**Kick-off: manual rotary feedthrough for CF16 ports**

Laboratories with small ultra-high-vacuum chambers need to turn a shutter or sample holder from outside, by hand, without venting. We will make a manual rotary feedthrough for them, about 500 a year. It is a premium product: cost matters, but comes after tightness and feel.

**It must fit**
- A standard CF16 port: flange 33.8 mm across, six M4 or 8-32 fasteners on a 27 mm circle, knife edge on 18.3 mm, 2 mm copper gasket.
- A coupling in the chamber that takes a 6.35 mm round shaft. The shaft's end must stand 36 to 46 mm beyond the sealing face.
- Crowded chambers: on the air side, at most 120 mm from the sealing face and inside a 55 mm circle about the port's axis. At most 500 g, since it hangs from a small port.

**It must do**
- Turn without end in both directions, one turn in for one turn out, at up to 25 rpm in short spells. Several turns should go quickly, and the last few degrees steadily.
- Show the angle in 5 degree steps. At full torque the shaft may differ from the reading by 2.5 degrees at most.
- Deliver 0.35 N m with no more than 25 N at the fingers.
- Carry 20 N along the shaft, either way, and 35 N sideways at its end.
- Hold a setting against 1 N m when locked by hand, and come free with one short movement of the hand.

**Environment**
- Down to 1e-10 mbar inside, one atmosphere outside.
- Helium leak below 1e-9 mbar l/s, also while turning.
- The complete unit is baked at 90 °C.
- Parts that wear on the air side must be replaceable without venting the chamber.

Processes and suppliers are open.

# The design

The hard requirement is to pass endless rotation through a wall that leaks less than 1e-9 mbar l/s while it moves. I design for a little more than the memo asks: 0.4 N m, 26 N along the shaft and 44 N sideways at its end.

**Getting rotation through a closed wall**

A rubber seal round a turning shaft is cheapest, but gas permeates the rubber, which is no good at 1e-10 mbar. A magnetic coupling keeps the wall closed but acts as a spring. With four pole pairs, a lag under 2.5 degrees at 0.35 N m needs a pull-out torque of 0.35 / sin 10° = 2 N m, and if it slips, the scale is wrong by 90 degrees.

So I use a welded metal bellows with a closed end. The end travels in a circle but doesn't spin, because the bellows is stiff in torsion. Inside, it pushes a crank round; outside, a driver pushes it. Nothing slides through the wall.

The crank could be parallel to the shaft or tilted. A parallel crank bends the bellows into an S. For a 6.4 mm throw in a 22 mm bellows, each half would have to turn about 34 degrees in 11 mm. A tail tilted by 20 degrees gives the same throw with one even arc, less than a third as sharp. I take the tilt.

The arc's radius is 22 / 0.349 = 63 mm. The bellows is 19 mm outside and 12 inside, with 56 folds of 0.08 mm 316L foil and a free length of 24.7 mm. At its mean diameter, the outside of the bend measures (63 + 7.75) × 0.349 = 24.7 mm, the free length, so even there the folds aren't stretched past rest. I draw the bellows as a straight tube on the chord, so on the drawing its ends cut through their weld lips on one side and stand off them on the other.

**The crank and its bearings**

The crank pin's two bearings are centred 6.43 mm off the main axis, so 0.4 N m puts 0.4 / 0.00643 = 62 N on them. The main bearings are 32 mm apart and the pin overhangs the rear one by 36.9 mm. With the side load in the worst direction, the front bearing carries 72 + 104 = 176 N and the rear one 134 + 60 = 194 N.

The front bearing is an R188, which suits the 6.35 mm shaft; the rear is a 698, and two MR84s ride on the 4 mm pin. All are open 440C bearings with a dry film, since grease would spoil the vacuum. The speed is low enough for that.

The shaft is 17-4PH. Its weakest section under working load is the 5.84 mm snap ring groove: 44 N × 42.2 mm / 19.6 mm³ = 95 MPa, before the notch effect. A 10 mm rod is bent to the bellows' arc, 1 mm clear of it all round. The tail then steps down to the pin, so that the finished bellows can be threaded over it.

**A drive that doesn't fight its own tolerances**

A fixed hole in the driver would have to match the crank's throw to within the bearings' play of about 0.02 mm. Instead, the bellows' cap carries a 6700 bearing in a round bronze shoe, the compensator, which sits in a slanted slot in the driver. The slot's walls push it round, and along the slot it finds the throw by itself. It is turned 0.03 mm under the slot's 17 mm; at 6.5 mm radius that costs a quarter of a degree.

The compressed bellows tends to push the cap off its pin, and in a vented chamber no air pressure opposes it. A wave spring between shoe and slot roof therefore presses with 25 N. Under vacuum, air adds about 189 mm² × 0.1 N/mm² = 19 N. The shaft's collar hands both to the rear bearing; a snap ring catches thrust the other way after 0.25 mm.

The driver runs in two thin bearings in the cover, a 6705 and a 6704. A hard push on the dial ends on the housing's rim after 0.2 mm, while the shoe still has room below the slot's roof.

**What the fingers meet**

The dial is 40.4 mm across, so 0.35 N m takes 17 N at its rim. Its 72 ticks are 1.7 mm apart. With ticks alone, the user would have to count from the long one he takes as zero, so each long tick has its degrees engraved above it, from 0 to 330. They rise as the dial is turned clockwise. A 19 mm knob on top can be spun between fingertips for long travel. An M4 x 0.5 brass screw in the cover locks the driver's band. With friction of 0.2, the band resists 0.2 × 15.4 = 3.1 N mm per newton of screw force, and the screw needs about 0.67 N mm per newton, so it holds 4.6 times the torque on its head.

Cover, dial and knob are black anodised 6061. In steel they would add about 150 g and break the mass limit.

**Making 500 a year**

Nearly everything is round, and at this volume a lathe beats any casting die, since the bearing seats would need machining anyway. Flange, housing, base plate and cap are 304, which welds well. The driver is 303, turned, with its slot milled on an angle plate; the slot is open to the side for the cutter. The shaft is bent first, then turned, with the tail on an angle plate, and ground. The bellows is built from stamped diaphragms welded at bores and rims. Bearings, gasket, wave spring, snap ring, set screws and cover screws are bought.

Assembly starts with the wall:
1. Weld flange to housing, leak test, then cut the knife edge and grind the front bearing seat, which the heat could have moved.
2. Weld base plate and cap to the bellows and leak test.
3. Press in the rear bearing. Fit the shaft with its pin bearings, then front bearing and snap ring.
4. Thread the bellows along the crank, and laser weld the base plate's rim to the housing.
5. Add shoe, spring and driver, then the cover with three radial screws, dial, knob, labels and lock screw. Leak test while turning.

**Check against the memo**

- CF16 port: met for the flange, 33.8 mm with its knife edge on 18.3; the fasteners stay open. The shoulder stands 21 mm above the flange and its fillet takes part of that, so an M4 socket screw over about 16.5 mm long with its head won't drop in, and its key must be a short one. Longer joints need M4 studs and nuts, or M4 bolts from the port's side; a standard 8-32 nut is too wide to fit beside the neck. Either the neck must be slimmed from 19 to 18 mm to clear that nut, or the buyer must agree to these fasteners.
- Shaft: met, 6.345 mm across, end at 40.5 mm, within 36 to 46.
- Air side: met, 105.6 mm long of 120. The lock screw's head reaches 24.4 mm from the axis when released, a 49 mm circle of the 55 allowed.
- Mass: met, about 400 g of 500.
- Endless 1:1 rotation, quick and fine: met. Life of bellows and dry-film bearings at 25 rpm: to be tested.
- 5 degree scale: met, with figures every 30 degrees. Error under 2.5 degrees: to be tested. I estimate 0.7 degrees of lash each way, 1.3 with every seat at its loose limit, and 0.45 of wind-up.
- 0.35 N m at 25 N: not shown yet. The 17 N leaves 0.15 N m for friction, which is to be tested.
- Shaft loads: met for yield, as 95 MPa × 5 for the notch is 475 MPa, against 725 for 17-4PH H1150. Fatigue at the groove must be worked out before the temper is chosen; the bearings are to be tested. In a vented chamber, a 20 N push may shift the shaft by its 0.25 mm of play.
- Lock: 1 N m needs a firm 0.22 N m on the head, to be tested. An easy 0.15 N m holds only 0.7, so the head must grow from 10 to at least 15 mm to do it with the same grip. Half a turn frees it.
- 1e-10 mbar and leak rate: to be tested on every unit.
- 90 °C bake: met by choice of materials; grease and labels set the limit at 100 °C. It isn't shown for the fits: the driver outgrows its bearings' rings by about 0.012 mm, and the play left must be worked out.
- Service: met for cover, knobs, shoe, spring and air-side bearings, all outside the closed bellows. One label covers two screws and must be renewed. A failed bellows or vacuum bearing is factory work.
- Cost: not costed.

Three weak spots remain. Nothing limits torque, so a hand forcing 1.5 N m into a jammed shaft puts 233 N on the pin and about 500 N on the rear bearing. Before release, this must be checked against the bearings' static ratings; if it's too much, the dial needs a slipping clutch. The last weld lies 3 mm from the rear bearing and may warm it by some 60 K, which the first weld must confirm. The wave spring works at roughly 1000 MPa, which is high, and needs a set test at 90 °C, and a thicker strip if it sags.

design.py (build123d, millimetres) builds the pieces and their assembly, and ends with product, the parts list, where each made piece names the folder of its shop programs. Its other words: bodies: what moves as one, the first standing still; joins: how the copies of a body hold; joints: a tree, each at 0 in the pose drawn; after: joints that move first; holds_by: the pair that keeps a setting, or hand, or load; loose: taken away before the rest moves; flexible: thin and springy; stops: copies that meet at the end of a range; loops: pins that close a linkage; springs: their two ends; order: each copy with the way it comes from, and how far; show: about six seconds of the product at work; stands: false if it is held, hung or bolted down; mounted: what a wall, door or bench holds; comes_out: pulls right out; along: threaded on before the wire is fixed; part_of: the larger machine; yearly: how many are made in a year; spec: the ratings, loads, sizes and flows of such a product.

FILE: design.py
"""Manual rotary feedthrough on a CF16 flange: the dial wobbles a bellows-sealed cap, and the cap cranks the shaft's bent tail."""
from math import cos, radians, sin, tan

from build123d import *


# Sizes that end in _Z are measured along the axis from the flange's face. Angles run about that axis.
FRONT, BACK = 270, 90
PLAY = 0.03  # a slip fit's clearance, off the shaft
PUSH = 0.005  # the clearance of a push fit in the drive
GRIP = 0.01  # a pressed bearing ring's interference, against creep; shoulders hold it in place
BREAK = 0.2  # broken edges

# Ball bearings: bore, outside, width
FRONT_BORE, FRONT_D, FRONT_W = 6.35, 12.7, 3.18  # R188, open
BALLS, BALL_D, RACE_WALL, CAGE_W, CAGE_T = 10, 1.6, 0.9, 0.8, 0.6
REAR_BORE, REAR_D, REAR_W = 8, 19, 6  # 698
PIN_BORE, PIN_BEARING_D, PIN_BEARING_W = 4, 8, 3  # MR84
ORBIT_BORE, ORBIT_D, ORBIT_W = 10, 15, 4  # 6700
MAIN_BORE, MAIN_D, MAIN_W = 25, 32, 4  # 6705
TOP_BORE, TOP_D, TOP_W = 20, 27, 4  # 6704

# Flange and gasket: CF16 (DN16CF)
FLANGE_D, FLANGE_T, FLANGE_CHAMFER, FLANGE_BORE = 33.8, 7.5, 0.4, 16
BOLTS, BOLT_CIRCLE, BOLT_HOLE = 6, 27, 4.4
RECESS_D, RECESS_DEPTH = 21.4, 1.2
KNIFE_D, KNIFE_DEPTH, KNIFE_ANGLE, KNIFE_FOOT_D = 18.3, 0.65, 20, 17.9
KNIFE_ROOT = KNIFE_DEPTH + (RECESS_D - KNIFE_D) / 2 * tan(radians(KNIFE_ANGLE))
KNIFE = [(RECESS_D / 2, KNIFE_ROOT), (KNIFE_D / 2, KNIFE_DEPTH), (KNIFE_FOOT_D / 2, RECESS_DEPTH)]
GASKET_D, GASKET_BORE, GASKET_T = 21.25, 16.2, 2

# Housing
NOSE_L = FLANGE_T - RECESS_DEPTH
NOSE_LIP_BORE, NOSE_LIP_L = 14.4, 0.6  # a weld lip keeps the flange's seam off the bearing's seat
NECK_D, NECK_L, NECK_FILLET = 19.05, 21, 7
BODY_D, SHOULDER_T, SHOULDER_CHAMFER = 37, 3.8, 0.8
SPIGOT_D, SPIGOT_L, DISH_D, DISH_DEPTH = MAIN_D - PLAY, 10.2, 30, 0.5  # the rim round the dish stops the driver's bearing
HOUSING_BORE, FRONT_SEAT = 11.5, 3.8
LAND_W, LAND_L = 0.3, 1  # the base plate's seat, so narrow that the weld fuses all of it
REAR_SUNK, REAR_RELIEF_D, REAR_RELIEF = 3, 16.5, 1  # the rear bearing lies clear of that weld and pumps through
SHOULDER_TOP = NOSE_L + NECK_L + SHOULDER_T
HOUSING_L = SHOULDER_TOP + SPIGOT_L
FRONT_BEARING_Z = RECESS_DEPTH + FRONT_SEAT - FRONT_W

# Bellows cartridge: it bends in one arc. Sizes that end in _S run along the tilted axis from where it meets the main one
TILT = 20
BELLOWS_D, BELLOWS_BORE, BELLOWS_L = 19, 12, 22
BELLOWS_FREE, BELLOWS_FOLDS, BELLOWS_PLY = 24.7, 56, 0.08
LIP_T, LIP_ROOT_D = 0.25, 17.5  # the end diaphragms lie on these lips, and are welded to them rim to rim
BASE_D, BASE_RIM, BASE_L = 21, 0.6, 2.1
CAP_L, CAP_PLATE, CAP_SEAT, CAP_RELIEF_D, CAP_ROOF = 12, 1, 10.7, 7, 0.9
CUFF_D, CUFF_L, CUFF_BORE, CUFF_DEPTH, CAP_LEAD_IN = 11.2, 5.9, 9.2, 3.8, 0.5
BEND_R = BELLOWS_L / radians(TILT)
BASE_AT = HOUSING_L - DISH_DEPTH - BASE_RIM
BASE_Z = RECESS_DEPTH + BASE_AT
REAR_BEARING_Z = BASE_Z - REAR_SUNK - REAR_W
BELLOWS_Z = BASE_Z + BASE_L
CAP_S = BEND_R * tan(radians(TILT / 2))
PIVOT_Z = BELLOWS_Z + CAP_S
PIN_S, ORBIT_S = CAP_S + CAP_SEAT - 2 * PIN_BEARING_W, CAP_S + CUFF_L

# Crank shaft: 1/4 inch round, with the groove of a 1/4 inch external retaining ring (ASME B18.27)
SHAFT_D, SHAFT_OUT, TIP_CHAMFER = FRONT_BORE - PUSH, 40.5, 0.4
JOURNAL_D, PIN_D, END_PLAY = REAR_BORE - PUSH, PIN_BORE + GRIP / 2, 0.25
GROOVE_D, GROOVE_W = 5.84, 0.74
RING_T, RING_D, RING_SHIFT, RING_GAP, LUG_W, LUG_REACH, LUG_HOLE = 0.64, 7.2, 0.2, 0.8, 2, 5, 1
ROD_D, TAIL_D, TAIL_S, HEEL_D, HEEL_S = 10, 8, 10, 4.8, 14.2  # the rod is bent to the bellows' arc
GROOVE_Z = FRONT_BEARING_Z - RING_T - END_PLAY
JOURNAL_Z, COLLAR_Z, PIN_END_S = FLANGE_T, REAR_BEARING_Z + REAR_W, PIN_S + 2 * PIN_BEARING_W

# Compensator, a round shoe that finds the crank's throw along the driver's slot, and the spring that preloads the drive
SLOT_W = 17
COMPENSATOR_D, COMPENSATOR_L, COMPENSATOR_BORE, COMPENSATOR_LEAD_IN = SLOT_W - PLAY, 6.6, 10.6, 0.6
SHIELD_RELIEF_D, SHIELD_RELIEF, SPRING_SEAT, SPRING_GUIDE_D = 13.8, 0.3, 5.1, 12.2
SPRING_D, SPRING_BORE, SPRING_T, SPRING_WAVES, SPRING_TURNS, SPRING_ROOM, SPRING_PRESS = 15.4, 12.5, 0.25, 3, 5, 2.1, 0.2
SPRING_S = ORBIT_S + SPRING_SEAT

# Driver
DRIVER_FLOAT = 0.2  # a push on the dial ends on the housing after this, and spares the small bearings
BAND_D, BAND_L, ABUT_L, MAIN_ABUT_D, TOP_ABUT_D = 30.8, 31.1, 0.6, 26.8, 21.8
MOUTH_D, MOUTH_L, BELL_D, BELL_DEPTH = 23, 6.5, 27.2, 27
SLOT_S, SLOT_DEPTH, SLOT_CORNER = 12.5, 9.5, 3.5  # depths count from the tilted axis
NOTCH_L, NOTCH_W, NOTCH_DEPTH = 18.8, 4, 6.5  # clears the slot's corners for the spring
HUB_D, STEM_D, STEM_L, FLAT_R, FLAT_L = 11, 8, 17, 3.3, 16
DRIVER_Z = RECESS_DEPTH + HOUSING_L + DRIVER_FLOAT
TOP_AT = MAIN_W + BAND_L + 2 * ABUT_L
ROOF_S = SPRING_S + SPRING_ROOM

# Cover and screws
COVER_Z, COVER_EYE, COVER_ROOF = RECESS_DEPTH + SHOULDER_TOP, 25.2, 1  # its top lies under the dial
LEDGE = DRIVER_Z + TOP_AT - COVER_Z
COVER_L = LEDGE + TOP_W + COVER_ROOF
SCREW_D, SCREW_PITCH, SCREW_L, SCREW_CLEAR, SCREW_HEAD, SCREW_KEY = 2.5, 0.45, 5, 2.7, 5.6, 1.5  # ISO 10642 M2.5
SCREW_AT, SCREW_SUNK, SCREW_TAP = 7.1, 0.25, 3.5
SCREW_ANGLES = [BACK + 120 * k for k in range(3)]

# Dial and top knob
DIAL_Z, DIAL_L, SCALE_D, SCALE_L, DIAL_D = 70.3, 21.5, 39.1, 12.5, 40.4
SKIRT_BORE, BEVEL_L, BEVEL_W, KNURL_CHAMFER = 37.5, 0.8, 0.5, 0.4
SKIRT_DEPTH = COVER_Z + COVER_L + 0.4 - DIAL_Z
TICKS, LONG_EVERY, TICK_L, LONG_TICK_L, TICK_DEPTH = 72, 6, 3.4, 4.8, 0.15
FIGURE_SIZE, FIGURE_AT = 4, (LONG_TICK_L + SCALE_L) / 2  # the font's size; its digits are nearly 3 high
ZERO, INDEX_L = 75, 4  # the cover's index line
KNOB_D, KNOB_L = 19, 13.8
DIAL_FLUTES, KNOB_FLUTES, KNURL_DEPTH = 156, 72, 0.3
KNOB_BORE_DEPTH, KNOB_SCREW_AT = 11, 5.5
GRUB_D, GRUB_PITCH, GRUB_KEY, GRUB_CLEAR, DIAL_GRUB_L, KNOB_GRUB_L, DIAL_TAP_R = 4, 0.7, 2, 4.5, 8, 6, 12  # ISO 4026 M4
DIAL_SCREW_AT = (SKIRT_DEPTH + DIAL_L) / 2
KNOB_Z = DIAL_Z + DIAL_L
STEM_AT = DIAL_Z + SKIRT_DEPTH - DRIVER_Z
DRIVER_L = STEM_AT + STEM_L

# Lock screw, on the far side
LOCK_Z, LOCK_ANGLE = 60, 136
LOCK_D, LOCK_PITCH, LOCK_L, LOCK_CORE, LOCK_LEAD_IN, LOCK_RELIEF = 4, 0.5, 4.8, 3.3, 0.35, 1.1  # M4 x 0.5
LOCK_TIP_D, LOCK_TIP, LOCK_HEAD_D, LOCK_HEAD_L, LOCK_FLUTES = 2.5, 0.4, 10, 3.5, 40

# Labels: foot, height, first angle, arc
LABEL_T = 0.1
LABEL_Z, LABEL_H, LABEL_FROM, LABEL_ARC = 36.3, 28.3, 155, 230
STICKER_Z, STICKER_H, STICKER_FROM, STICKER_ARC = 47.3, 15, 160, 57

LYING = Pos(0, 0, DIAL_D / 2) * Rot(-90, 0, 0)
UPWARD = (Align.CENTER, Align.CENTER, Align.MIN)


def boss(d, z0, z1, at=(0, 0), mode=Mode.ADD):
    with Locations((*at, z0)):
        Cylinder(d / 2, z1 - z0, align=UPWARD, mode=mode)


def bore(d, z0, z1, at=(0, 0)):
    boss(d, z0, z1, at, Mode.SUBTRACT)


def radial(angle, r, z):
    """A place r from the axis, its z pointing outward."""
    return Rot(0, 0, angle) * Pos(r, 0, z) * Rot(0, 90, 0)


def tilted(s, origin=0):
    """A place s along the tilted axis, in a piece whose origin lies so far from the flange's face."""
    return Pos(0, 0, PIVOT_Z - origin) * Rot(0, TILT, 0) * Pos(0, 0, s)


def cross_hole(d, angle, z, r0, r1):
    with Locations(radial(angle, r0, z)):
        bore(d, 0, r1 - r0)


def rims(part, *places):
    """The round edges at each (diameter, z)."""
    return [e for e in part.edges().filter_by(GeomType.CIRCLE) for d, z in places
            if abs(2 * e.radius - d) + abs(e.arc_center.Z - z) < 1e-3]


def polar(r, angle):
    return r * cos(radians(angle)), r * sin(radians(angle))


def vee(d, depth):
    """The section of a 90 degree groove along a round face."""
    return [(d / 2 - depth, 0), (d / 2 + PLAY, -depth - PLAY), (d / 2 + PLAY, depth + PLAY)]


def flutes(d, depth, z0, z1, count, start=0):
    with BuildPart() as grooves:
        with BuildSketch(Plane.XY.offset(z0)), PolarLocations(0, count, start):
            Polygon(*vee(d, depth), align=None)
        extrude(amount=z1 - z0)
    add(grooves.part, mode=Mode.SUBTRACT)


def make_flange():
    with BuildPart() as flange:
        boss(FLANGE_D, 0, FLANGE_T)
        chamfer(flange.edges().filter_by(GeomType.CIRCLE), FLANGE_CHAMFER)
        with BuildSketch(Plane.XZ):  # gasket recess and knife edge
            Polygon((0, 0), (RECESS_D / 2, 0), *KNIFE, (0, RECESS_DEPTH), align=None)
        revolve(axis=Axis.Z, mode=Mode.SUBTRACT)
        bore(FLANGE_BORE, 0, FLANGE_T)
        chamfer(rims(flange, (FLANGE_BORE, FLANGE_T)), BREAK)
        with PolarLocations(BOLT_CIRCLE / 2, BOLTS, FRONT):
            Hole(BOLT_HOLE / 2)
    return flange.part


def make_gasket():
    with BuildPart() as gasket:
        boss(GASKET_D, 0, GASKET_T)
        Hole(GASKET_BORE / 2)
    return gasket.part


def make_housing():
    under, floor = NOSE_L + NECK_L, REAR_BEARING_Z - RECESS_DEPTH
    with BuildPart() as housing:
        boss(FLANGE_BORE - PLAY, 0, NOSE_L)
        boss(NECK_D, NOSE_L, under)
        boss(BODY_D, under, SHOULDER_TOP)
        boss(SPIGOT_D, SHOULDER_TOP, HOUSING_L)
        fillet(rims(housing, (NECK_D, under)), NECK_FILLET)
        chamfer(rims(housing, (BODY_D, under)), SHOULDER_CHAMFER)
        bore(NOSE_LIP_BORE, 0, NOSE_LIP_L)
        bore(HOUSING_BORE, 0, HOUSING_L)
        bore(FRONT_D - GRIP, 0, FRONT_SEAT)
        bore(REAR_RELIEF_D, floor - REAR_RELIEF, floor)
        bore(REAR_D - GRIP, floor, HOUSING_L)
        bore(BASE_D - 2 * LAND_W, BASE_AT - LAND_L, HOUSING_L)
        bore(BASE_D, BASE_AT, HOUSING_L)
        bore(DISH_D, HOUSING_L - DISH_DEPTH, HOUSING_L)
        chamfer(rims(housing, (SPIGOT_D, HOUSING_L), (FRONT_D - GRIP, NOSE_LIP_L), (REAR_D - GRIP, BASE_AT - LAND_L)), BREAK)
        for angle in SCREW_ANGLES:
            cross_hole(SCREW_D, angle, SHOULDER_TOP + SCREW_AT, SPIGOT_D / 2 - SCREW_TAP, SPIGOT_D / 2)
    return housing.part


def make_crank_shaft():
    """Its origin lies in the flange's face."""
    with BuildPart() as shaft:
        boss(SHAFT_D, -SHAFT_OUT, GROOVE_Z)
        boss(GROOVE_D, GROOVE_Z, GROOVE_Z + GROOVE_W)
        boss(SHAFT_D, GROOVE_Z + GROOVE_W, JOURNAL_Z)
        boss(JOURNAL_D, JOURNAL_Z, COLLAR_Z)
        boss(ROD_D, COLLAR_Z, BELLOWS_Z)
        chamfer(rims(shaft, (SHAFT_D, -SHAFT_OUT), (JOURNAL_D, JOURNAL_Z)), TIP_CHAMFER)
        with BuildSketch(Plane.XY.offset(BELLOWS_Z)):
            Circle(ROD_D / 2)
        revolve(axis=Axis((BEND_R, 0, BELLOWS_Z), (0, 1, 0)), revolution_arc=TILT)
        split(bisect_by=Plane(tilted(TAIL_S)), keep=Keep.BOTTOM)
        with BuildPart(mode=Mode.PRIVATE) as tail:
            boss(TAIL_D, TAIL_S, HEEL_S)
            boss(HEEL_D, HEEL_S, PIN_S)
            boss(PIN_D, PIN_S, PIN_END_S)
            chamfer(rims(tail, (PIN_D, PIN_END_S)), TIP_CHAMFER)
        add(tilted(0) * tail.part)
    return shaft.part


def make_base_plate():
    with BuildPart() as plate:
        boss(BASE_D - PLAY, 0, BASE_RIM)
        boss(LIP_ROOT_D, BASE_RIM, BASE_L)
        boss(BELLOWS_D, BASE_L - LIP_T, BASE_L)
        Hole(BELLOWS_BORE / 2)
    return plate.part


def make_bellows():
    # Edge-welded diaphragms. They follow the crank's arc, 1 clear of it, and lie flat on both lips; drawn as a straight tube along the chord
    with BuildPart() as bellows:
        boss(BELLOWS_D, 0, BELLOWS_L)
        Hole(BELLOWS_BORE / 2)
    return bellows.part


def make_cap():
    with BuildPart() as cap:
        boss(BELLOWS_D, 0, LIP_T)
        boss(LIP_ROOT_D, LIP_T, CAP_PLATE)
        boss(CUFF_D, CAP_PLATE, CUFF_L)
        boss(ORBIT_BORE - PUSH, CUFF_L, CAP_L)
        bore(CUFF_BORE, 0, CUFF_DEPTH)
        bore(PIN_BEARING_D + PUSH, CUFF_DEPTH, CAP_SEAT)
        bore(CAP_RELIEF_D, CAP_SEAT, CAP_L - CAP_ROOF)
        chamfer(rims(cap, (ORBIT_BORE - PUSH, CAP_L)), BREAK)
        chamfer(rims(cap, (CUFF_BORE, 0), (PIN_BEARING_D + PUSH, CUFF_DEPTH)), CAP_LEAD_IN)
    return cap.part


def make_compensator():
    with BuildPart() as ring:
        boss(COMPENSATOR_D, 0, SPRING_SEAT)
        boss(SPRING_GUIDE_D, SPRING_SEAT, COMPENSATOR_L)
        bore(ORBIT_D - GRIP, 0, ORBIT_W)
        bore(SHIELD_RELIEF_D, ORBIT_W, ORBIT_W + SHIELD_RELIEF)
        chamfer(rims(ring, (COMPENSATOR_D, SPRING_SEAT)), COMPENSATOR_LEAD_IN)
        chamfer(rims(ring, (ORBIT_D - GRIP, 0)), BREAK)
        Hole(COMPENSATOR_BORE / 2)
    return ring.part


def make_driver():
    side = Plane(tilted(ROOF_S, DRIVER_Z) * Rot(0, 90, 0))  # x runs from the slot's roof down the tilted axis
    with BuildPart() as driver:
        boss(MAIN_BORE + GRIP, 0, MAIN_W)
        boss(MAIN_ABUT_D, MAIN_W, MAIN_W + ABUT_L)
        boss(BAND_D, MAIN_W + ABUT_L, TOP_AT - ABUT_L)
        boss(TOP_ABUT_D, TOP_AT - ABUT_L, TOP_AT)
        boss(TOP_BORE + GRIP, TOP_AT, TOP_AT + TOP_W)
        boss(HUB_D, TOP_AT + TOP_W, STEM_AT)
        boss(STEM_D - PLAY, STEM_AT, DRIVER_L)
        chamfer(rims(driver, (MAIN_BORE + GRIP, 0), (TOP_BORE + GRIP, TOP_AT + TOP_W), (STEM_D - PLAY, DRIVER_L)), BREAK)
        bore(MOUTH_D, 0, MOUTH_L)
        bore(BELL_D, MOUTH_L, BELL_DEPTH)  # room for the bellows
        with BuildSketch(side.offset(-SLOT_DEPTH)):
            RectangleRounded(ROOF_S - SLOT_S, SLOT_W, SLOT_CORNER, align=(Align.MIN, Align.CENTER))
        with BuildSketch(side.offset(-NOTCH_DEPTH)), Locations((NOTCH_W / 2, 0)):
            SlotOverall(NOTCH_L, NOTCH_W, rotation=90)
        extrude(amount=BAND_D, mode=Mode.SUBTRACT)
        with Locations(radial(BACK, FLAT_R, DRIVER_L - FLAT_L / 2)):  # flat for the set screws
            Box(FLAT_L, STEM_D, STEM_D, align=UPWARD, mode=Mode.SUBTRACT)
    return driver.part


def make_cover():
    with BuildPart() as cover:
        boss(BODY_D, 0, COVER_L)
        bore(MAIN_D + PUSH, 0, LEDGE)
        bore(TOP_D + PUSH, LEDGE, LEDGE + TOP_W)
        Hole(COVER_EYE / 2)
        chamfer(rims(cover, (BODY_D, 0), (BODY_D, COVER_L), (MAIN_D + PUSH, 0), (TOP_D + PUSH, LEDGE)), BREAK)
        for angle in SCREW_ANGLES:
            with Locations(radial(angle, BODY_D / 2, SCREW_AT)):
                CounterSinkHole(SCREW_CLEAR / 2, SCREW_HEAD / 2 + SCREW_SUNK, SCREW_L, 90)
        cross_hole(LOCK_D, LOCK_ANGLE, LOCK_Z - COVER_Z, 0, BODY_D / 2)
        flutes(BODY_D, TICK_DEPTH, DIAL_Z - COVER_Z - INDEX_L, DIAL_Z - COVER_Z, 1, ZERO)
    return cover.part


def tick(length):
    """An engraved line that runs up the bevel and along the scale."""
    with BuildPart() as line:
        with BuildSketch(Plane.XY.offset(BEVEL_L)) as section:
            Polygon(*vee(SCALE_D, TICK_DEPTH), align=None)
        extrude(amount=length - BEVEL_L)
        extrude(section.sketch, amount=2 * BEVEL_L, dir=(-BEVEL_W, 0, -BEVEL_L))
    return line.part


def figures():
    """The degrees above the long ticks, engraved as deep as the ticks. They rise as the dial is turned clockwise."""
    with BuildPart() as digits:
        for angle in range(0, 360, 360 * LONG_EVERY // TICKS):
            with BuildSketch(Plane(radial(ZERO + angle, SKIRT_BORE / 2, FIGURE_AT) * Rot(0, 0, 90))):
                Text(str(angle), FIGURE_SIZE)
            extrude(amount=1)
        bore(SCALE_D - 2 * TICK_DEPTH, 0, SCALE_L)
    return digits.part


def make_dial():
    with BuildPart() as dial:
        Cone(SCALE_D / 2 - BEVEL_W, SCALE_D / 2, BEVEL_L, align=UPWARD)
        boss(SCALE_D, BEVEL_L, SCALE_L)
        boss(DIAL_D, SCALE_L, DIAL_L)
        chamfer(rims(dial, (DIAL_D, SCALE_L), (DIAL_D, DIAL_L)), KNURL_CHAMFER)
        bore(SKIRT_BORE, 0, SKIRT_DEPTH)
        Hole(STEM_D / 2)
        chamfer(rims(dial, (STEM_D, SKIRT_DEPTH)), BREAK)
        cross_hole(GRUB_D, BACK, DIAL_SCREW_AT, 0, DIAL_TAP_R)
        cross_hole(GRUB_CLEAR, BACK, DIAL_SCREW_AT, DIAL_TAP_R, DIAL_D / 2)
        for k in range(LONG_EVERY):
            line = tick(TICK_L if k else LONG_TICK_L)
            with PolarLocations(0, TICKS // LONG_EVERY, ZERO + k * 360 / TICKS):
                add(line, mode=Mode.SUBTRACT)
        add(figures(), mode=Mode.SUBTRACT)
        flutes(DIAL_D, KNURL_DEPTH, SCALE_L, DIAL_L, DIAL_FLUTES, ZERO - 180 / TICKS)
    return dial.part


def make_top_knob():
    with BuildPart() as knob:
        boss(KNOB_D, 0, KNOB_L)
        chamfer(knob.edges().filter_by(GeomType.CIRCLE), KNURL_CHAMFER)
        bore(STEM_D, 0, KNOB_BORE_DEPTH)
        cross_hole(GRUB_D, BACK, KNOB_SCREW_AT, 0, KNOB_D / 2)
        flutes(KNOB_D, KNURL_DEPTH, 0, KNOB_L, KNOB_FLUTES, 180 / KNOB_FLUTES)
    return knob.part


def make_lock_screw():
    top = LOCK_L + LOCK_HEAD_L
    with BuildPart() as screw:
        boss(LOCK_TIP_D, 0, LOCK_TIP)
        boss(LOCK_CORE, LOCK_TIP, LOCK_L)
        boss(LOCK_D, LOCK_TIP, LOCK_L - LOCK_RELIEF)
        boss(LOCK_HEAD_D, LOCK_L, top)
        chamfer(rims(screw, (LOCK_D, LOCK_TIP)), LOCK_LEAD_IN)
        chamfer(rims(screw, (LOCK_HEAD_D, LOCK_L), (LOCK_HEAD_D, top)), KNURL_CHAMFER)
        flutes(LOCK_HEAD_D, KNURL_DEPTH, LOCK_L, top, LOCK_FLUTES)
    return screw.part


def film(r, height, arc):
    with BuildPart() as wrap:
        with BuildSketch(Plane.XZ), Locations((r, 0)):
            Rectangle(LABEL_T, height, align=Align.MIN)
        revolve(axis=Axis.Z, revolution_arc=arc)
    return wrap.part


def make_label():
    return film(BODY_D / 2, LABEL_H, LABEL_ARC)


def make_sticker():
    return film(BODY_D / 2 + LABEL_T, STICKER_H, STICKER_ARC)


def make_bearing(inside, outside, width):
    """The inner ring, and the outer ring with the room of the balls."""
    split = inside + 0.3 * (outside - inside)  # balls, cage and the gaps between them are drawn solid
    with BuildPart() as inner:
        boss(split, 0, width)
        Hole(inside / 2)
        chamfer(rims(inner, (inside, 0), (inside, width)), BREAK)
    with BuildPart() as outer:
        boss(outside, 0, width)
        chamfer(outer.edges().filter_by(GeomType.CIRCLE), BREAK)
        Hole(split / 2 + PLAY)
    return inner.part, outer.part


def make_front_bearing():
    """The inner ring, and the outer ring with balls and cage."""
    pitch_r = (FRONT_BORE + FRONT_D) / 4
    with BuildPart() as inner:
        boss(FRONT_BORE + 2 * RACE_WALL, 0, FRONT_W)
        Hole(FRONT_BORE / 2)
        with Locations((0, 0, FRONT_W / 2)):
            Torus(pitch_r, BALL_D / 2 + PLAY, mode=Mode.SUBTRACT)
    with BuildPart() as outer:
        boss(FRONT_D, 0, FRONT_W)
        chamfer(outer.edges().filter_by(GeomType.CIRCLE), BREAK)
        Hole(FRONT_D / 2 - RACE_WALL)
        with BuildSketch(Plane.XY.offset(FRONT_W / 2)):
            Circle(pitch_r + CAGE_W / 2)
            Circle(pitch_r - CAGE_W / 2, mode=Mode.SUBTRACT)
        extrude(amount=CAGE_T / 2, both=True)
        with Locations((0, 0, FRONT_W / 2)), PolarLocations(pitch_r, BALLS):
            Sphere(BALL_D / 2, rotation=(0, 0, 180))
    return inner.part, outer.part


def make_snap_ring():
    with BuildPart() as ring:
        with BuildSketch():
            with Locations((-RING_SHIFT, 0)):
                Circle(RING_D / 2)
            RectangleRounded(LUG_REACH, RING_GAP + 2 * LUG_W, LUG_W / 4, align=(Align.MIN, Align.CENTER))
            Circle(GROOVE_D / 2, mode=Mode.SUBTRACT)
            Rectangle(LUG_REACH, RING_GAP, align=(Align.MIN, Align.CENTER), mode=Mode.SUBTRACT)
            with Locations((LUG_REACH - LUG_W / 2, 0)), GridLocations(0, RING_GAP + LUG_W, 1, 2):
                Circle(LUG_HOLE / 2, mode=Mode.SUBTRACT)
        extrude(amount=RING_T)
    return ring.part


def make_wave_spring():
    """Its turns stand crest to crest. Drawn a little into both of its seats."""
    rise = (SPRING_ROOM + 2 * SPRING_PRESS - PLAY) / SPRING_TURNS
    swing = (rise + PLAY - SPRING_T) / 2
    edges = [Edge.make_spline([(*polar(d / 2, a), swing * (1 + sin(radians(SPRING_WAVES * a))) - SPRING_PRESS)
                               for a in range(0, 360, 10)], periodic=True, parameters=list(range(37)))
             for d in (SPRING_BORE, SPRING_D)]
    with BuildPart() as spring:
        for k in range(SPRING_TURNS):
            with Locations(Pos(0, 0, k * rise) * Rot(0, 0, k * 180 / SPRING_WAVES)):
                for half in ((0, 0.5), (0.5, 1)):
                    add(Solid.extrude(Face.make_surface_from_curves(*[e.trim(*half) for e in edges]), (0, 0, SPRING_T)))
    return spring.part


def make_cover_screw():
    with BuildPart() as screw:
        boss(SCREW_D, -SCREW_L, 0)
        Cone(SCREW_D / 2, SCREW_HEAD / 2, (SCREW_HEAD - SCREW_D) / 2, align=(Align.CENTER, Align.CENTER, Align.MAX))
        with BuildSketch():
            RegularPolygon(SCREW_KEY / 2, 6, major_radius=False)
        extrude(amount=-SCREW_D / 2, mode=Mode.SUBTRACT)
    return screw.part


def make_set_screw(length):
    with BuildPart() as screw:
        boss(GRUB_D, -length, 0)
        chamfer(rims(screw, (GRUB_D, -length)), GRUB_PITCH)
        with BuildSketch():
            RegularPolygon(GRUB_KEY / 2, 6, major_radius=False)
        extrude(amount=-GRUB_KEY, mode=Mode.SUBTRACT)
    return screw.part


def at(z, turn=0):
    """A place along the product's axis."""
    return LYING * Pos(0, 0, z) * Rot(0, 0, turn)


def on_tail(s):
    return LYING * tilted(s)


def point(z):
    return list(at(z).position)


if __name__ == "__main__":
    front_inner, front_outer = make_front_bearing()
    rear_inner, rear_outer = make_bearing(REAR_BORE, REAR_D, REAR_W)
    pin_inner, pin_outer = make_bearing(PIN_BORE, PIN_BEARING_D, PIN_BEARING_W)
    orbit_inner, orbit_outer = make_bearing(ORBIT_BORE, ORBIT_D, ORBIT_W)
    main_inner, main_outer = make_bearing(MAIN_BORE, MAIN_D, MAIN_W)
    top_inner, top_outer = make_bearing(TOP_BORE, TOP_D, TOP_W)
    cover_screw = make_cover_screw()
    pin_places = [on_tail(PIN_S + k * PIN_BEARING_W) for k in range(2)]
    assembly = Compound(children=[
        at(0) * make_flange(),  # Flange-1
        at(KNIFE_DEPTH - GASKET_T) * make_gasket(),  # Gasket-1
        at(RECESS_DEPTH) * make_housing(),  # Housing-1
        at(0) * make_crank_shaft(),  # Crank shaft-1
        at(FRONT_BEARING_Z) * front_inner,  # Front bearing inner-1
        at(FRONT_BEARING_Z) * front_outer,  # Front bearing outer-1
        at(GROOVE_Z, turn=30) * make_snap_ring(),  # Snap ring-1
        at(REAR_BEARING_Z) * rear_inner,  # Rear bearing inner-1
        at(REAR_BEARING_Z) * rear_outer,  # Rear bearing outer-1
        at(BASE_Z) * make_base_plate(),  # Base plate-1
        at(BELLOWS_Z) * Rot(0, TILT / 2, 0) * make_bellows(),  # Bellows-1
        on_tail(CAP_S) * make_cap(),  # Cap-1
        *[place * pin_inner for place in pin_places],  # Cap bearing inner
        *[place * pin_outer for place in pin_places],  # Cap bearing outer
        on_tail(ORBIT_S) * orbit_inner,  # Orbit bearing inner-1
        on_tail(ORBIT_S) * orbit_outer,  # Orbit bearing outer-1
        on_tail(ORBIT_S) * make_compensator(),  # Compensator-1
        on_tail(SPRING_S) * make_wave_spring(),  # Wave spring-1
        at(DRIVER_Z) * make_driver(),  # Driver-1
        at(DRIVER_Z) * main_inner,  # Driver bearing inner-1
        at(DRIVER_Z) * main_outer,  # Driver bearing outer-1
        at(DRIVER_Z + TOP_AT) * top_inner,  # Top bearing inner-1
        at(DRIVER_Z + TOP_AT) * top_outer,  # Top bearing outer-1
        at(COVER_Z) * make_cover(),  # Cover-1
        *[LYING * radial(a, BODY_D / 2 - SCREW_SUNK, COVER_Z + SCREW_AT) * cover_screw for a in SCREW_ANGLES],  # Cover screw
        at(DIAL_Z) * make_dial(),  # Dial-1
        LYING * radial(BACK, FLAT_R + DIAL_GRUB_L, DIAL_Z + DIAL_SCREW_AT) * make_set_screw(DIAL_GRUB_L),  # Dial set screw-1
        at(KNOB_Z) * make_top_knob(),  # Top knob-1
        LYING * radial(BACK, FLAT_R + KNOB_GRUB_L, KNOB_Z + KNOB_SCREW_AT) * make_set_screw(KNOB_GRUB_L),  # Knob set screw-1
        LYING * radial(LOCK_ANGLE, BAND_D / 2, LOCK_Z) * make_lock_screw(),  # Lock screw-1
        at(LABEL_Z, turn=LABEL_FROM) * make_label(),  # Label-1
        at(STICKER_Z, turn=STICKER_FROM) * make_sticker(),  # Sticker-1
    ])

AIR, VACUUM = [0, 1, 0], [0, -1, 0]
TAIL, SLOT = list(on_tail(0).z_axis.direction), list(on_tail(0).x_axis.direction)
CRANK = list(on_tail(ORBIT_S + ORBIT_W / 2).position)  # where the driver pushes, 6.5 off the axis


def outward(angle):
    return list((LYING * radial(angle, 0, 0)).z_axis.direction)


def put(copies, way, travel):
    return {"put": [copies] if isinstance(copies, str) else copies, "from": way, "travel": travel}


def rings(bearing, n=1):
    return [f"{bearing} bearing inner-{n}", f"{bearing} bearing outer-{n}"]


def thread(male, d, pitch, start, end):
    return {"male": male, "d": d, "pitch": pitch, "from": start, "to": end}


STAINLESS = {"material": "stainless steel 304", "finish": "stainless steel"}
BLACK = {"material": "aluminium 6061-T6", "finish": "#14161b anodised"}
BEARINGS = {
    "Front": "ball bearing R188 open, 6.35 x 12.7 x 3.18, stainless 440C, dry film, radial play 0.02",
    "Rear": "ball bearing 698 open, 8 x 19 x 6, stainless 440C, dry film, radial play 0.02",
    "Cap": "ball bearing MR84 W3 open, 4 x 8 x 3, stainless 440C, dry film, radial play 0.02",
    "Orbit": "ball bearing 6700 ZZ C3, 10 x 15 x 4, stainless 440C, high-temperature grease",
    "Driver": "ball bearing 6705 ZZ C3, 25 x 32 x 4, stainless 440C, high-temperature grease",
    "Top": "ball bearing 6704 ZZ C3, 20 x 27 x 4, stainless 440C, high-temperature grease",
}

product = {
    "name": "Bellows-sealed rotary feedthrough, CF16",
    "yearly": 500,
    "pieces": {
        "Flange": {"folder": "flange", **STAINLESS},
        "Gasket": {"bought": "CF16 copper gasket, 21.25 x 16.2 x 2", "material": "copper OFHC", "finish": "copper"},
        "Housing": {"folder": "housing", **STAINLESS},
        "Crank shaft": {"folder": "crank_shaft", "material": "stainless steel 17-4PH", "finish": "stainless steel"},
        "Base plate": {"folder": "base_plate", **STAINLESS},
        "Bellows": {"folder": "bellows", "material": "stainless steel 316L", "finish": "stainless steel"},
        "Cap": {"folder": "cap", **STAINLESS},
        "Compensator": {"folder": "compensator", "material": "bronze CuSn12", "finish": "bronze"},
        "Driver": {"folder": "driver", "material": "stainless steel 303", "finish": "stainless steel"},
        "Cover": {"folder": "cover", **BLACK, "threads": [
            thread(False, LOCK_D, LOCK_PITCH, *[[*polar(d / 2, LOCK_ANGLE), LOCK_Z - COVER_Z] for d in (BODY_D, MAIN_D)])]},
        "Dial": {"folder": "dial", **BLACK},
        "Top knob": {"folder": "top_knob", **BLACK},
        "Lock screw": {"folder": "lock_screw", "material": "brass C360", "finish": "brass", "threads": [
            thread(True, LOCK_D, LOCK_PITCH, [0, 0, LOCK_TIP], [0, 0, LOCK_L - LOCK_RELIEF])]},
        "Label": {"folder": "label", "material": "PET", "finish": "#26282a plastic", "flexible": True},
        "Sticker": {"folder": "sticker", "material": "PET", "finish": "#a9aca4 plastic", "flexible": True},
        **{f"{name} bearing {ring}": {"bought": sold_as, "material": "stainless steel 440C", "finish": "stainless steel"}
           for name, sold_as in BEARINGS.items() for ring in ("inner", "outer")},
        "Snap ring": {"bought": "external retaining ring (circlip) for 1/4 inch shaft, stainless", "flexible": True,
                      "material": "stainless spring steel 301", "finish": "stainless steel"},
        "Wave spring": {"bought": "crest-to-crest wave spring for 16 bore, free height 5.4, 25 N at 2.1, stainless", "flexible": True,
                        "material": "stainless spring steel 301", "finish": "stainless steel"},
        "Cover screw": {"bought": "ISO10642 M2.5x5", "finish": "stainless steel"},
        "Dial set screw": {"bought": "ISO4026 M4x8"},
        "Knob set screw": {"bought": "ISO4026 M4x6"},
    },
    "bodies": {
        "frame": ["Flange-1"],
        "driver": ["Driver-1", "Driver bearing inner-1", "Top bearing inner-1",
                   "Dial-1", "Dial set screw-1", "Top knob-1", "Knob set screw-1"],
        "compensator": ["Compensator-1", "Orbit bearing outer-1", "Wave spring-1"],
        "cap": ["Cap-1", "Orbit bearing inner-1", "Cap bearing outer-1", "Cap bearing outer-2"],
        "shaft": ["Crank shaft-1", "Snap ring-1", "Front bearing inner-1", "Rear bearing inner-1", "Cap bearing inner-1", "Cap bearing inner-2"],
        "lock": ["Lock screw-1"],
        "gasket": ["Gasket-1"],
    },
    # Set screws and cover screws go in with removable threadlocker, which is not listed as a join
    "joins": [
        ["Housing-1", "Flange-1", "weld"],  # TIG, on the vacuum side
        ["Bellows-1", "Base plate-1", "weld"],  # laser, from the side, between chill rings, like the bellows' other rims
        ["Base plate-1", "Housing-1", "weld"],
        ["Front bearing outer-1", "Housing-1", "press"],
        ["Rear bearing outer-1", "Housing-1", "press"],
        ["Orbit bearing outer-1", "Compensator-1", "press"],
        *[[f"Cap bearing inner-{n}", "Crank shaft-1", "press"] for n in (1, 2)],
        *[[f"{name} bearing inner-1", "Driver-1", "press"] for name in ("Driver", "Top")],
        ["Snap ring-1", "Crank shaft-1", "snap"],
        ["Label-1", "Cover-1", "glue"],
        ["Sticker-1", "Label-1", "glue"],
    ],
    "joints": [
        {"name": "lock", "type": "screw", "on": "frame", "moves": "lock", "at": point(LOCK_Z), "axis": outward(LOCK_ANGLE),
         "pitch": LOCK_PITCH, "range": [0, 9 * 360], "comes_out": True},
        {"name": "dial", "type": "hinge", "on": "frame", "moves": "driver", "at": point(DRIVER_Z), "axis": AIR,
         "after": {"lock": 180}, "holds_by": ["Lock screw-1", "Driver-1"]},
        {"name": "shaft", "type": "hinge", "on": "frame", "moves": "shaft", "at": point(REAR_BEARING_Z), "axis": AIR},
        # The cap is not free on this hinge: the bellows keeps it from spinning, so it turns back as far as the dial turns
        {"name": "orbit", "type": "hinge", "on": "shaft", "moves": "cap", "at": CRANK, "axis": TAIL},
        {"name": "settle", "type": "hinge", "on": "cap", "moves": "compensator", "at": CRANK, "axis": TAIL},
        {"name": "gasket", "type": "slide", "on": "frame", "moves": "gasket", "at": point(0), "axis": VACUUM,
         "range": [0, SHAFT_OUT + GASKET_T], "loose": True},
    ],
    "stops": [{"joint": "lock", "at": 0, "between": ["Lock screw-1", "Driver-1"]},
              {"joint": "gasket", "at": 0, "between": ["Gasket-1", "Flange-1"]}],
    "loops": [{"between": ["driver", "compensator"], "type": "slot", "at": CRANK, "axis": TAIL, "along": SLOT}],
    "springs": [{"copy": "Bellows-1", "from": ["frame", point(BELLOWS_Z)], "to": ["cap", list(on_tail(CAP_S).position)]}],
    "order": [
        {"put": ["Housing-1"]},
        put("Flange-1", VACUUM, 10),
        put(rings("Rear"), AIR, 10),
        {"group": "crank", "steps": [{"put": ["Crank shaft-1"]}, *[put(rings("Cap", n), TAIL, 10) for n in (1, 2)]]},
        put("@crank", AIR, 90),
        put(rings("Front"), VACUUM, 50),
        put("Snap ring-1", VACUUM, 50),
        {"group": "cartridge", "steps": [{"put": ["Bellows-1"]}, put("Base plate-1", VACUUM, 10), put("Cap-1", TAIL, 10)]},
        {"put": ["@cartridge"], "along": "Crank shaft-1"},  # the bellows bends as it follows the crank
        {"group": "shoe", "steps": [{"put": ["Compensator-1"]}, put(rings("Orbit"), [-v for v in TAIL], 10)]},
        put("@shoe", TAIL, 10),
        put("Wave spring-1", TAIL, 10),
        {"group": "rotor", "steps": [{"put": ["Driver-1"]}, put(rings("Driver"), VACUUM, 10), put(rings("Top"), AIR, 25)]},
        {"put": ["@rotor"], "path": [[2.1, 9, 0], [2.2, 14, 0], [0, 16, 0]]},  # the open slot is guided over the compensator by eye
        put("Cover-1", AIR, 75),  # the rotor is held down on its spring through the eye
        *[put(f"Cover screw-{n}", outward(a), 10) for n, a in enumerate(SCREW_ANGLES, 1)],
        put("Dial-1", AIR, 35),
        put("Dial set screw-1", outward(BACK), 20),
        put("Top knob-1", AIR, 15),
        put("Knob set screw-1", outward(BACK), 20),
        put("Label-1", outward(FRONT), 30),  # covers two of the cover screws, and is peeled off for service
        put("Sticker-1", outward(STICKER_FROM + STICKER_ARC / 2), 10),
        put("Lock screw-1", outward(LOCK_ANGLE), 10),
        put("Gasket-1", VACUUM, 45),
    ],
    "show": [{"move": {"lock": 180}, "seconds": 0.7},
             {"move": {"dial": 360, "orbit": -360, "settle": 360}, "seconds": 3, "steady": True},
             {"move": {"dial": 240, "orbit": -240, "settle": 240}, "seconds": 1.5},
             {"move": {"lock": 0}, "seconds": 0.7}],
    "stands": False,
    "mounted": ["Flange-1"],
    "part_of": "vacuum chamber",
    "spec": {
        "mates": [["Flange-1", "CF16 flange", point(0), VACUUM], ["Gasket-1", "CF16 gasket"]],
        "vacuum": ["Flange-1", "Gasket-1", "Housing-1", "Crank shaft-1", "Base plate-1", "Bellows-1", "Cap-1", "Snap ring-1",
                   *rings("Front"), *rings("Rear"), *rings("Cap", 1), *rings("Cap", 2)],
        "mbar": 1e-11, "bake_c": 100, "rpm": 30, "grams": 400,
        "size": [None, SHAFT_OUT + KNOB_Z + KNOB_L, DIAL_D],
        "work": [{"drive": "dial", "by": "hand", "out": "shaft", "travel": 360, "newtons": 400}],
        "loads": [{"joint": "shaft", "newton_metres": 0.4},
                  {"on": "Crank shaft-1", "newtons": 26, "way": AIR, "at": point(-SHAFT_OUT)},
                  {"on": "Crank shaft-1", "newtons": 44, "way": [0, 0, -1], "at": point(-SHAFT_OUT)}],
    },
}
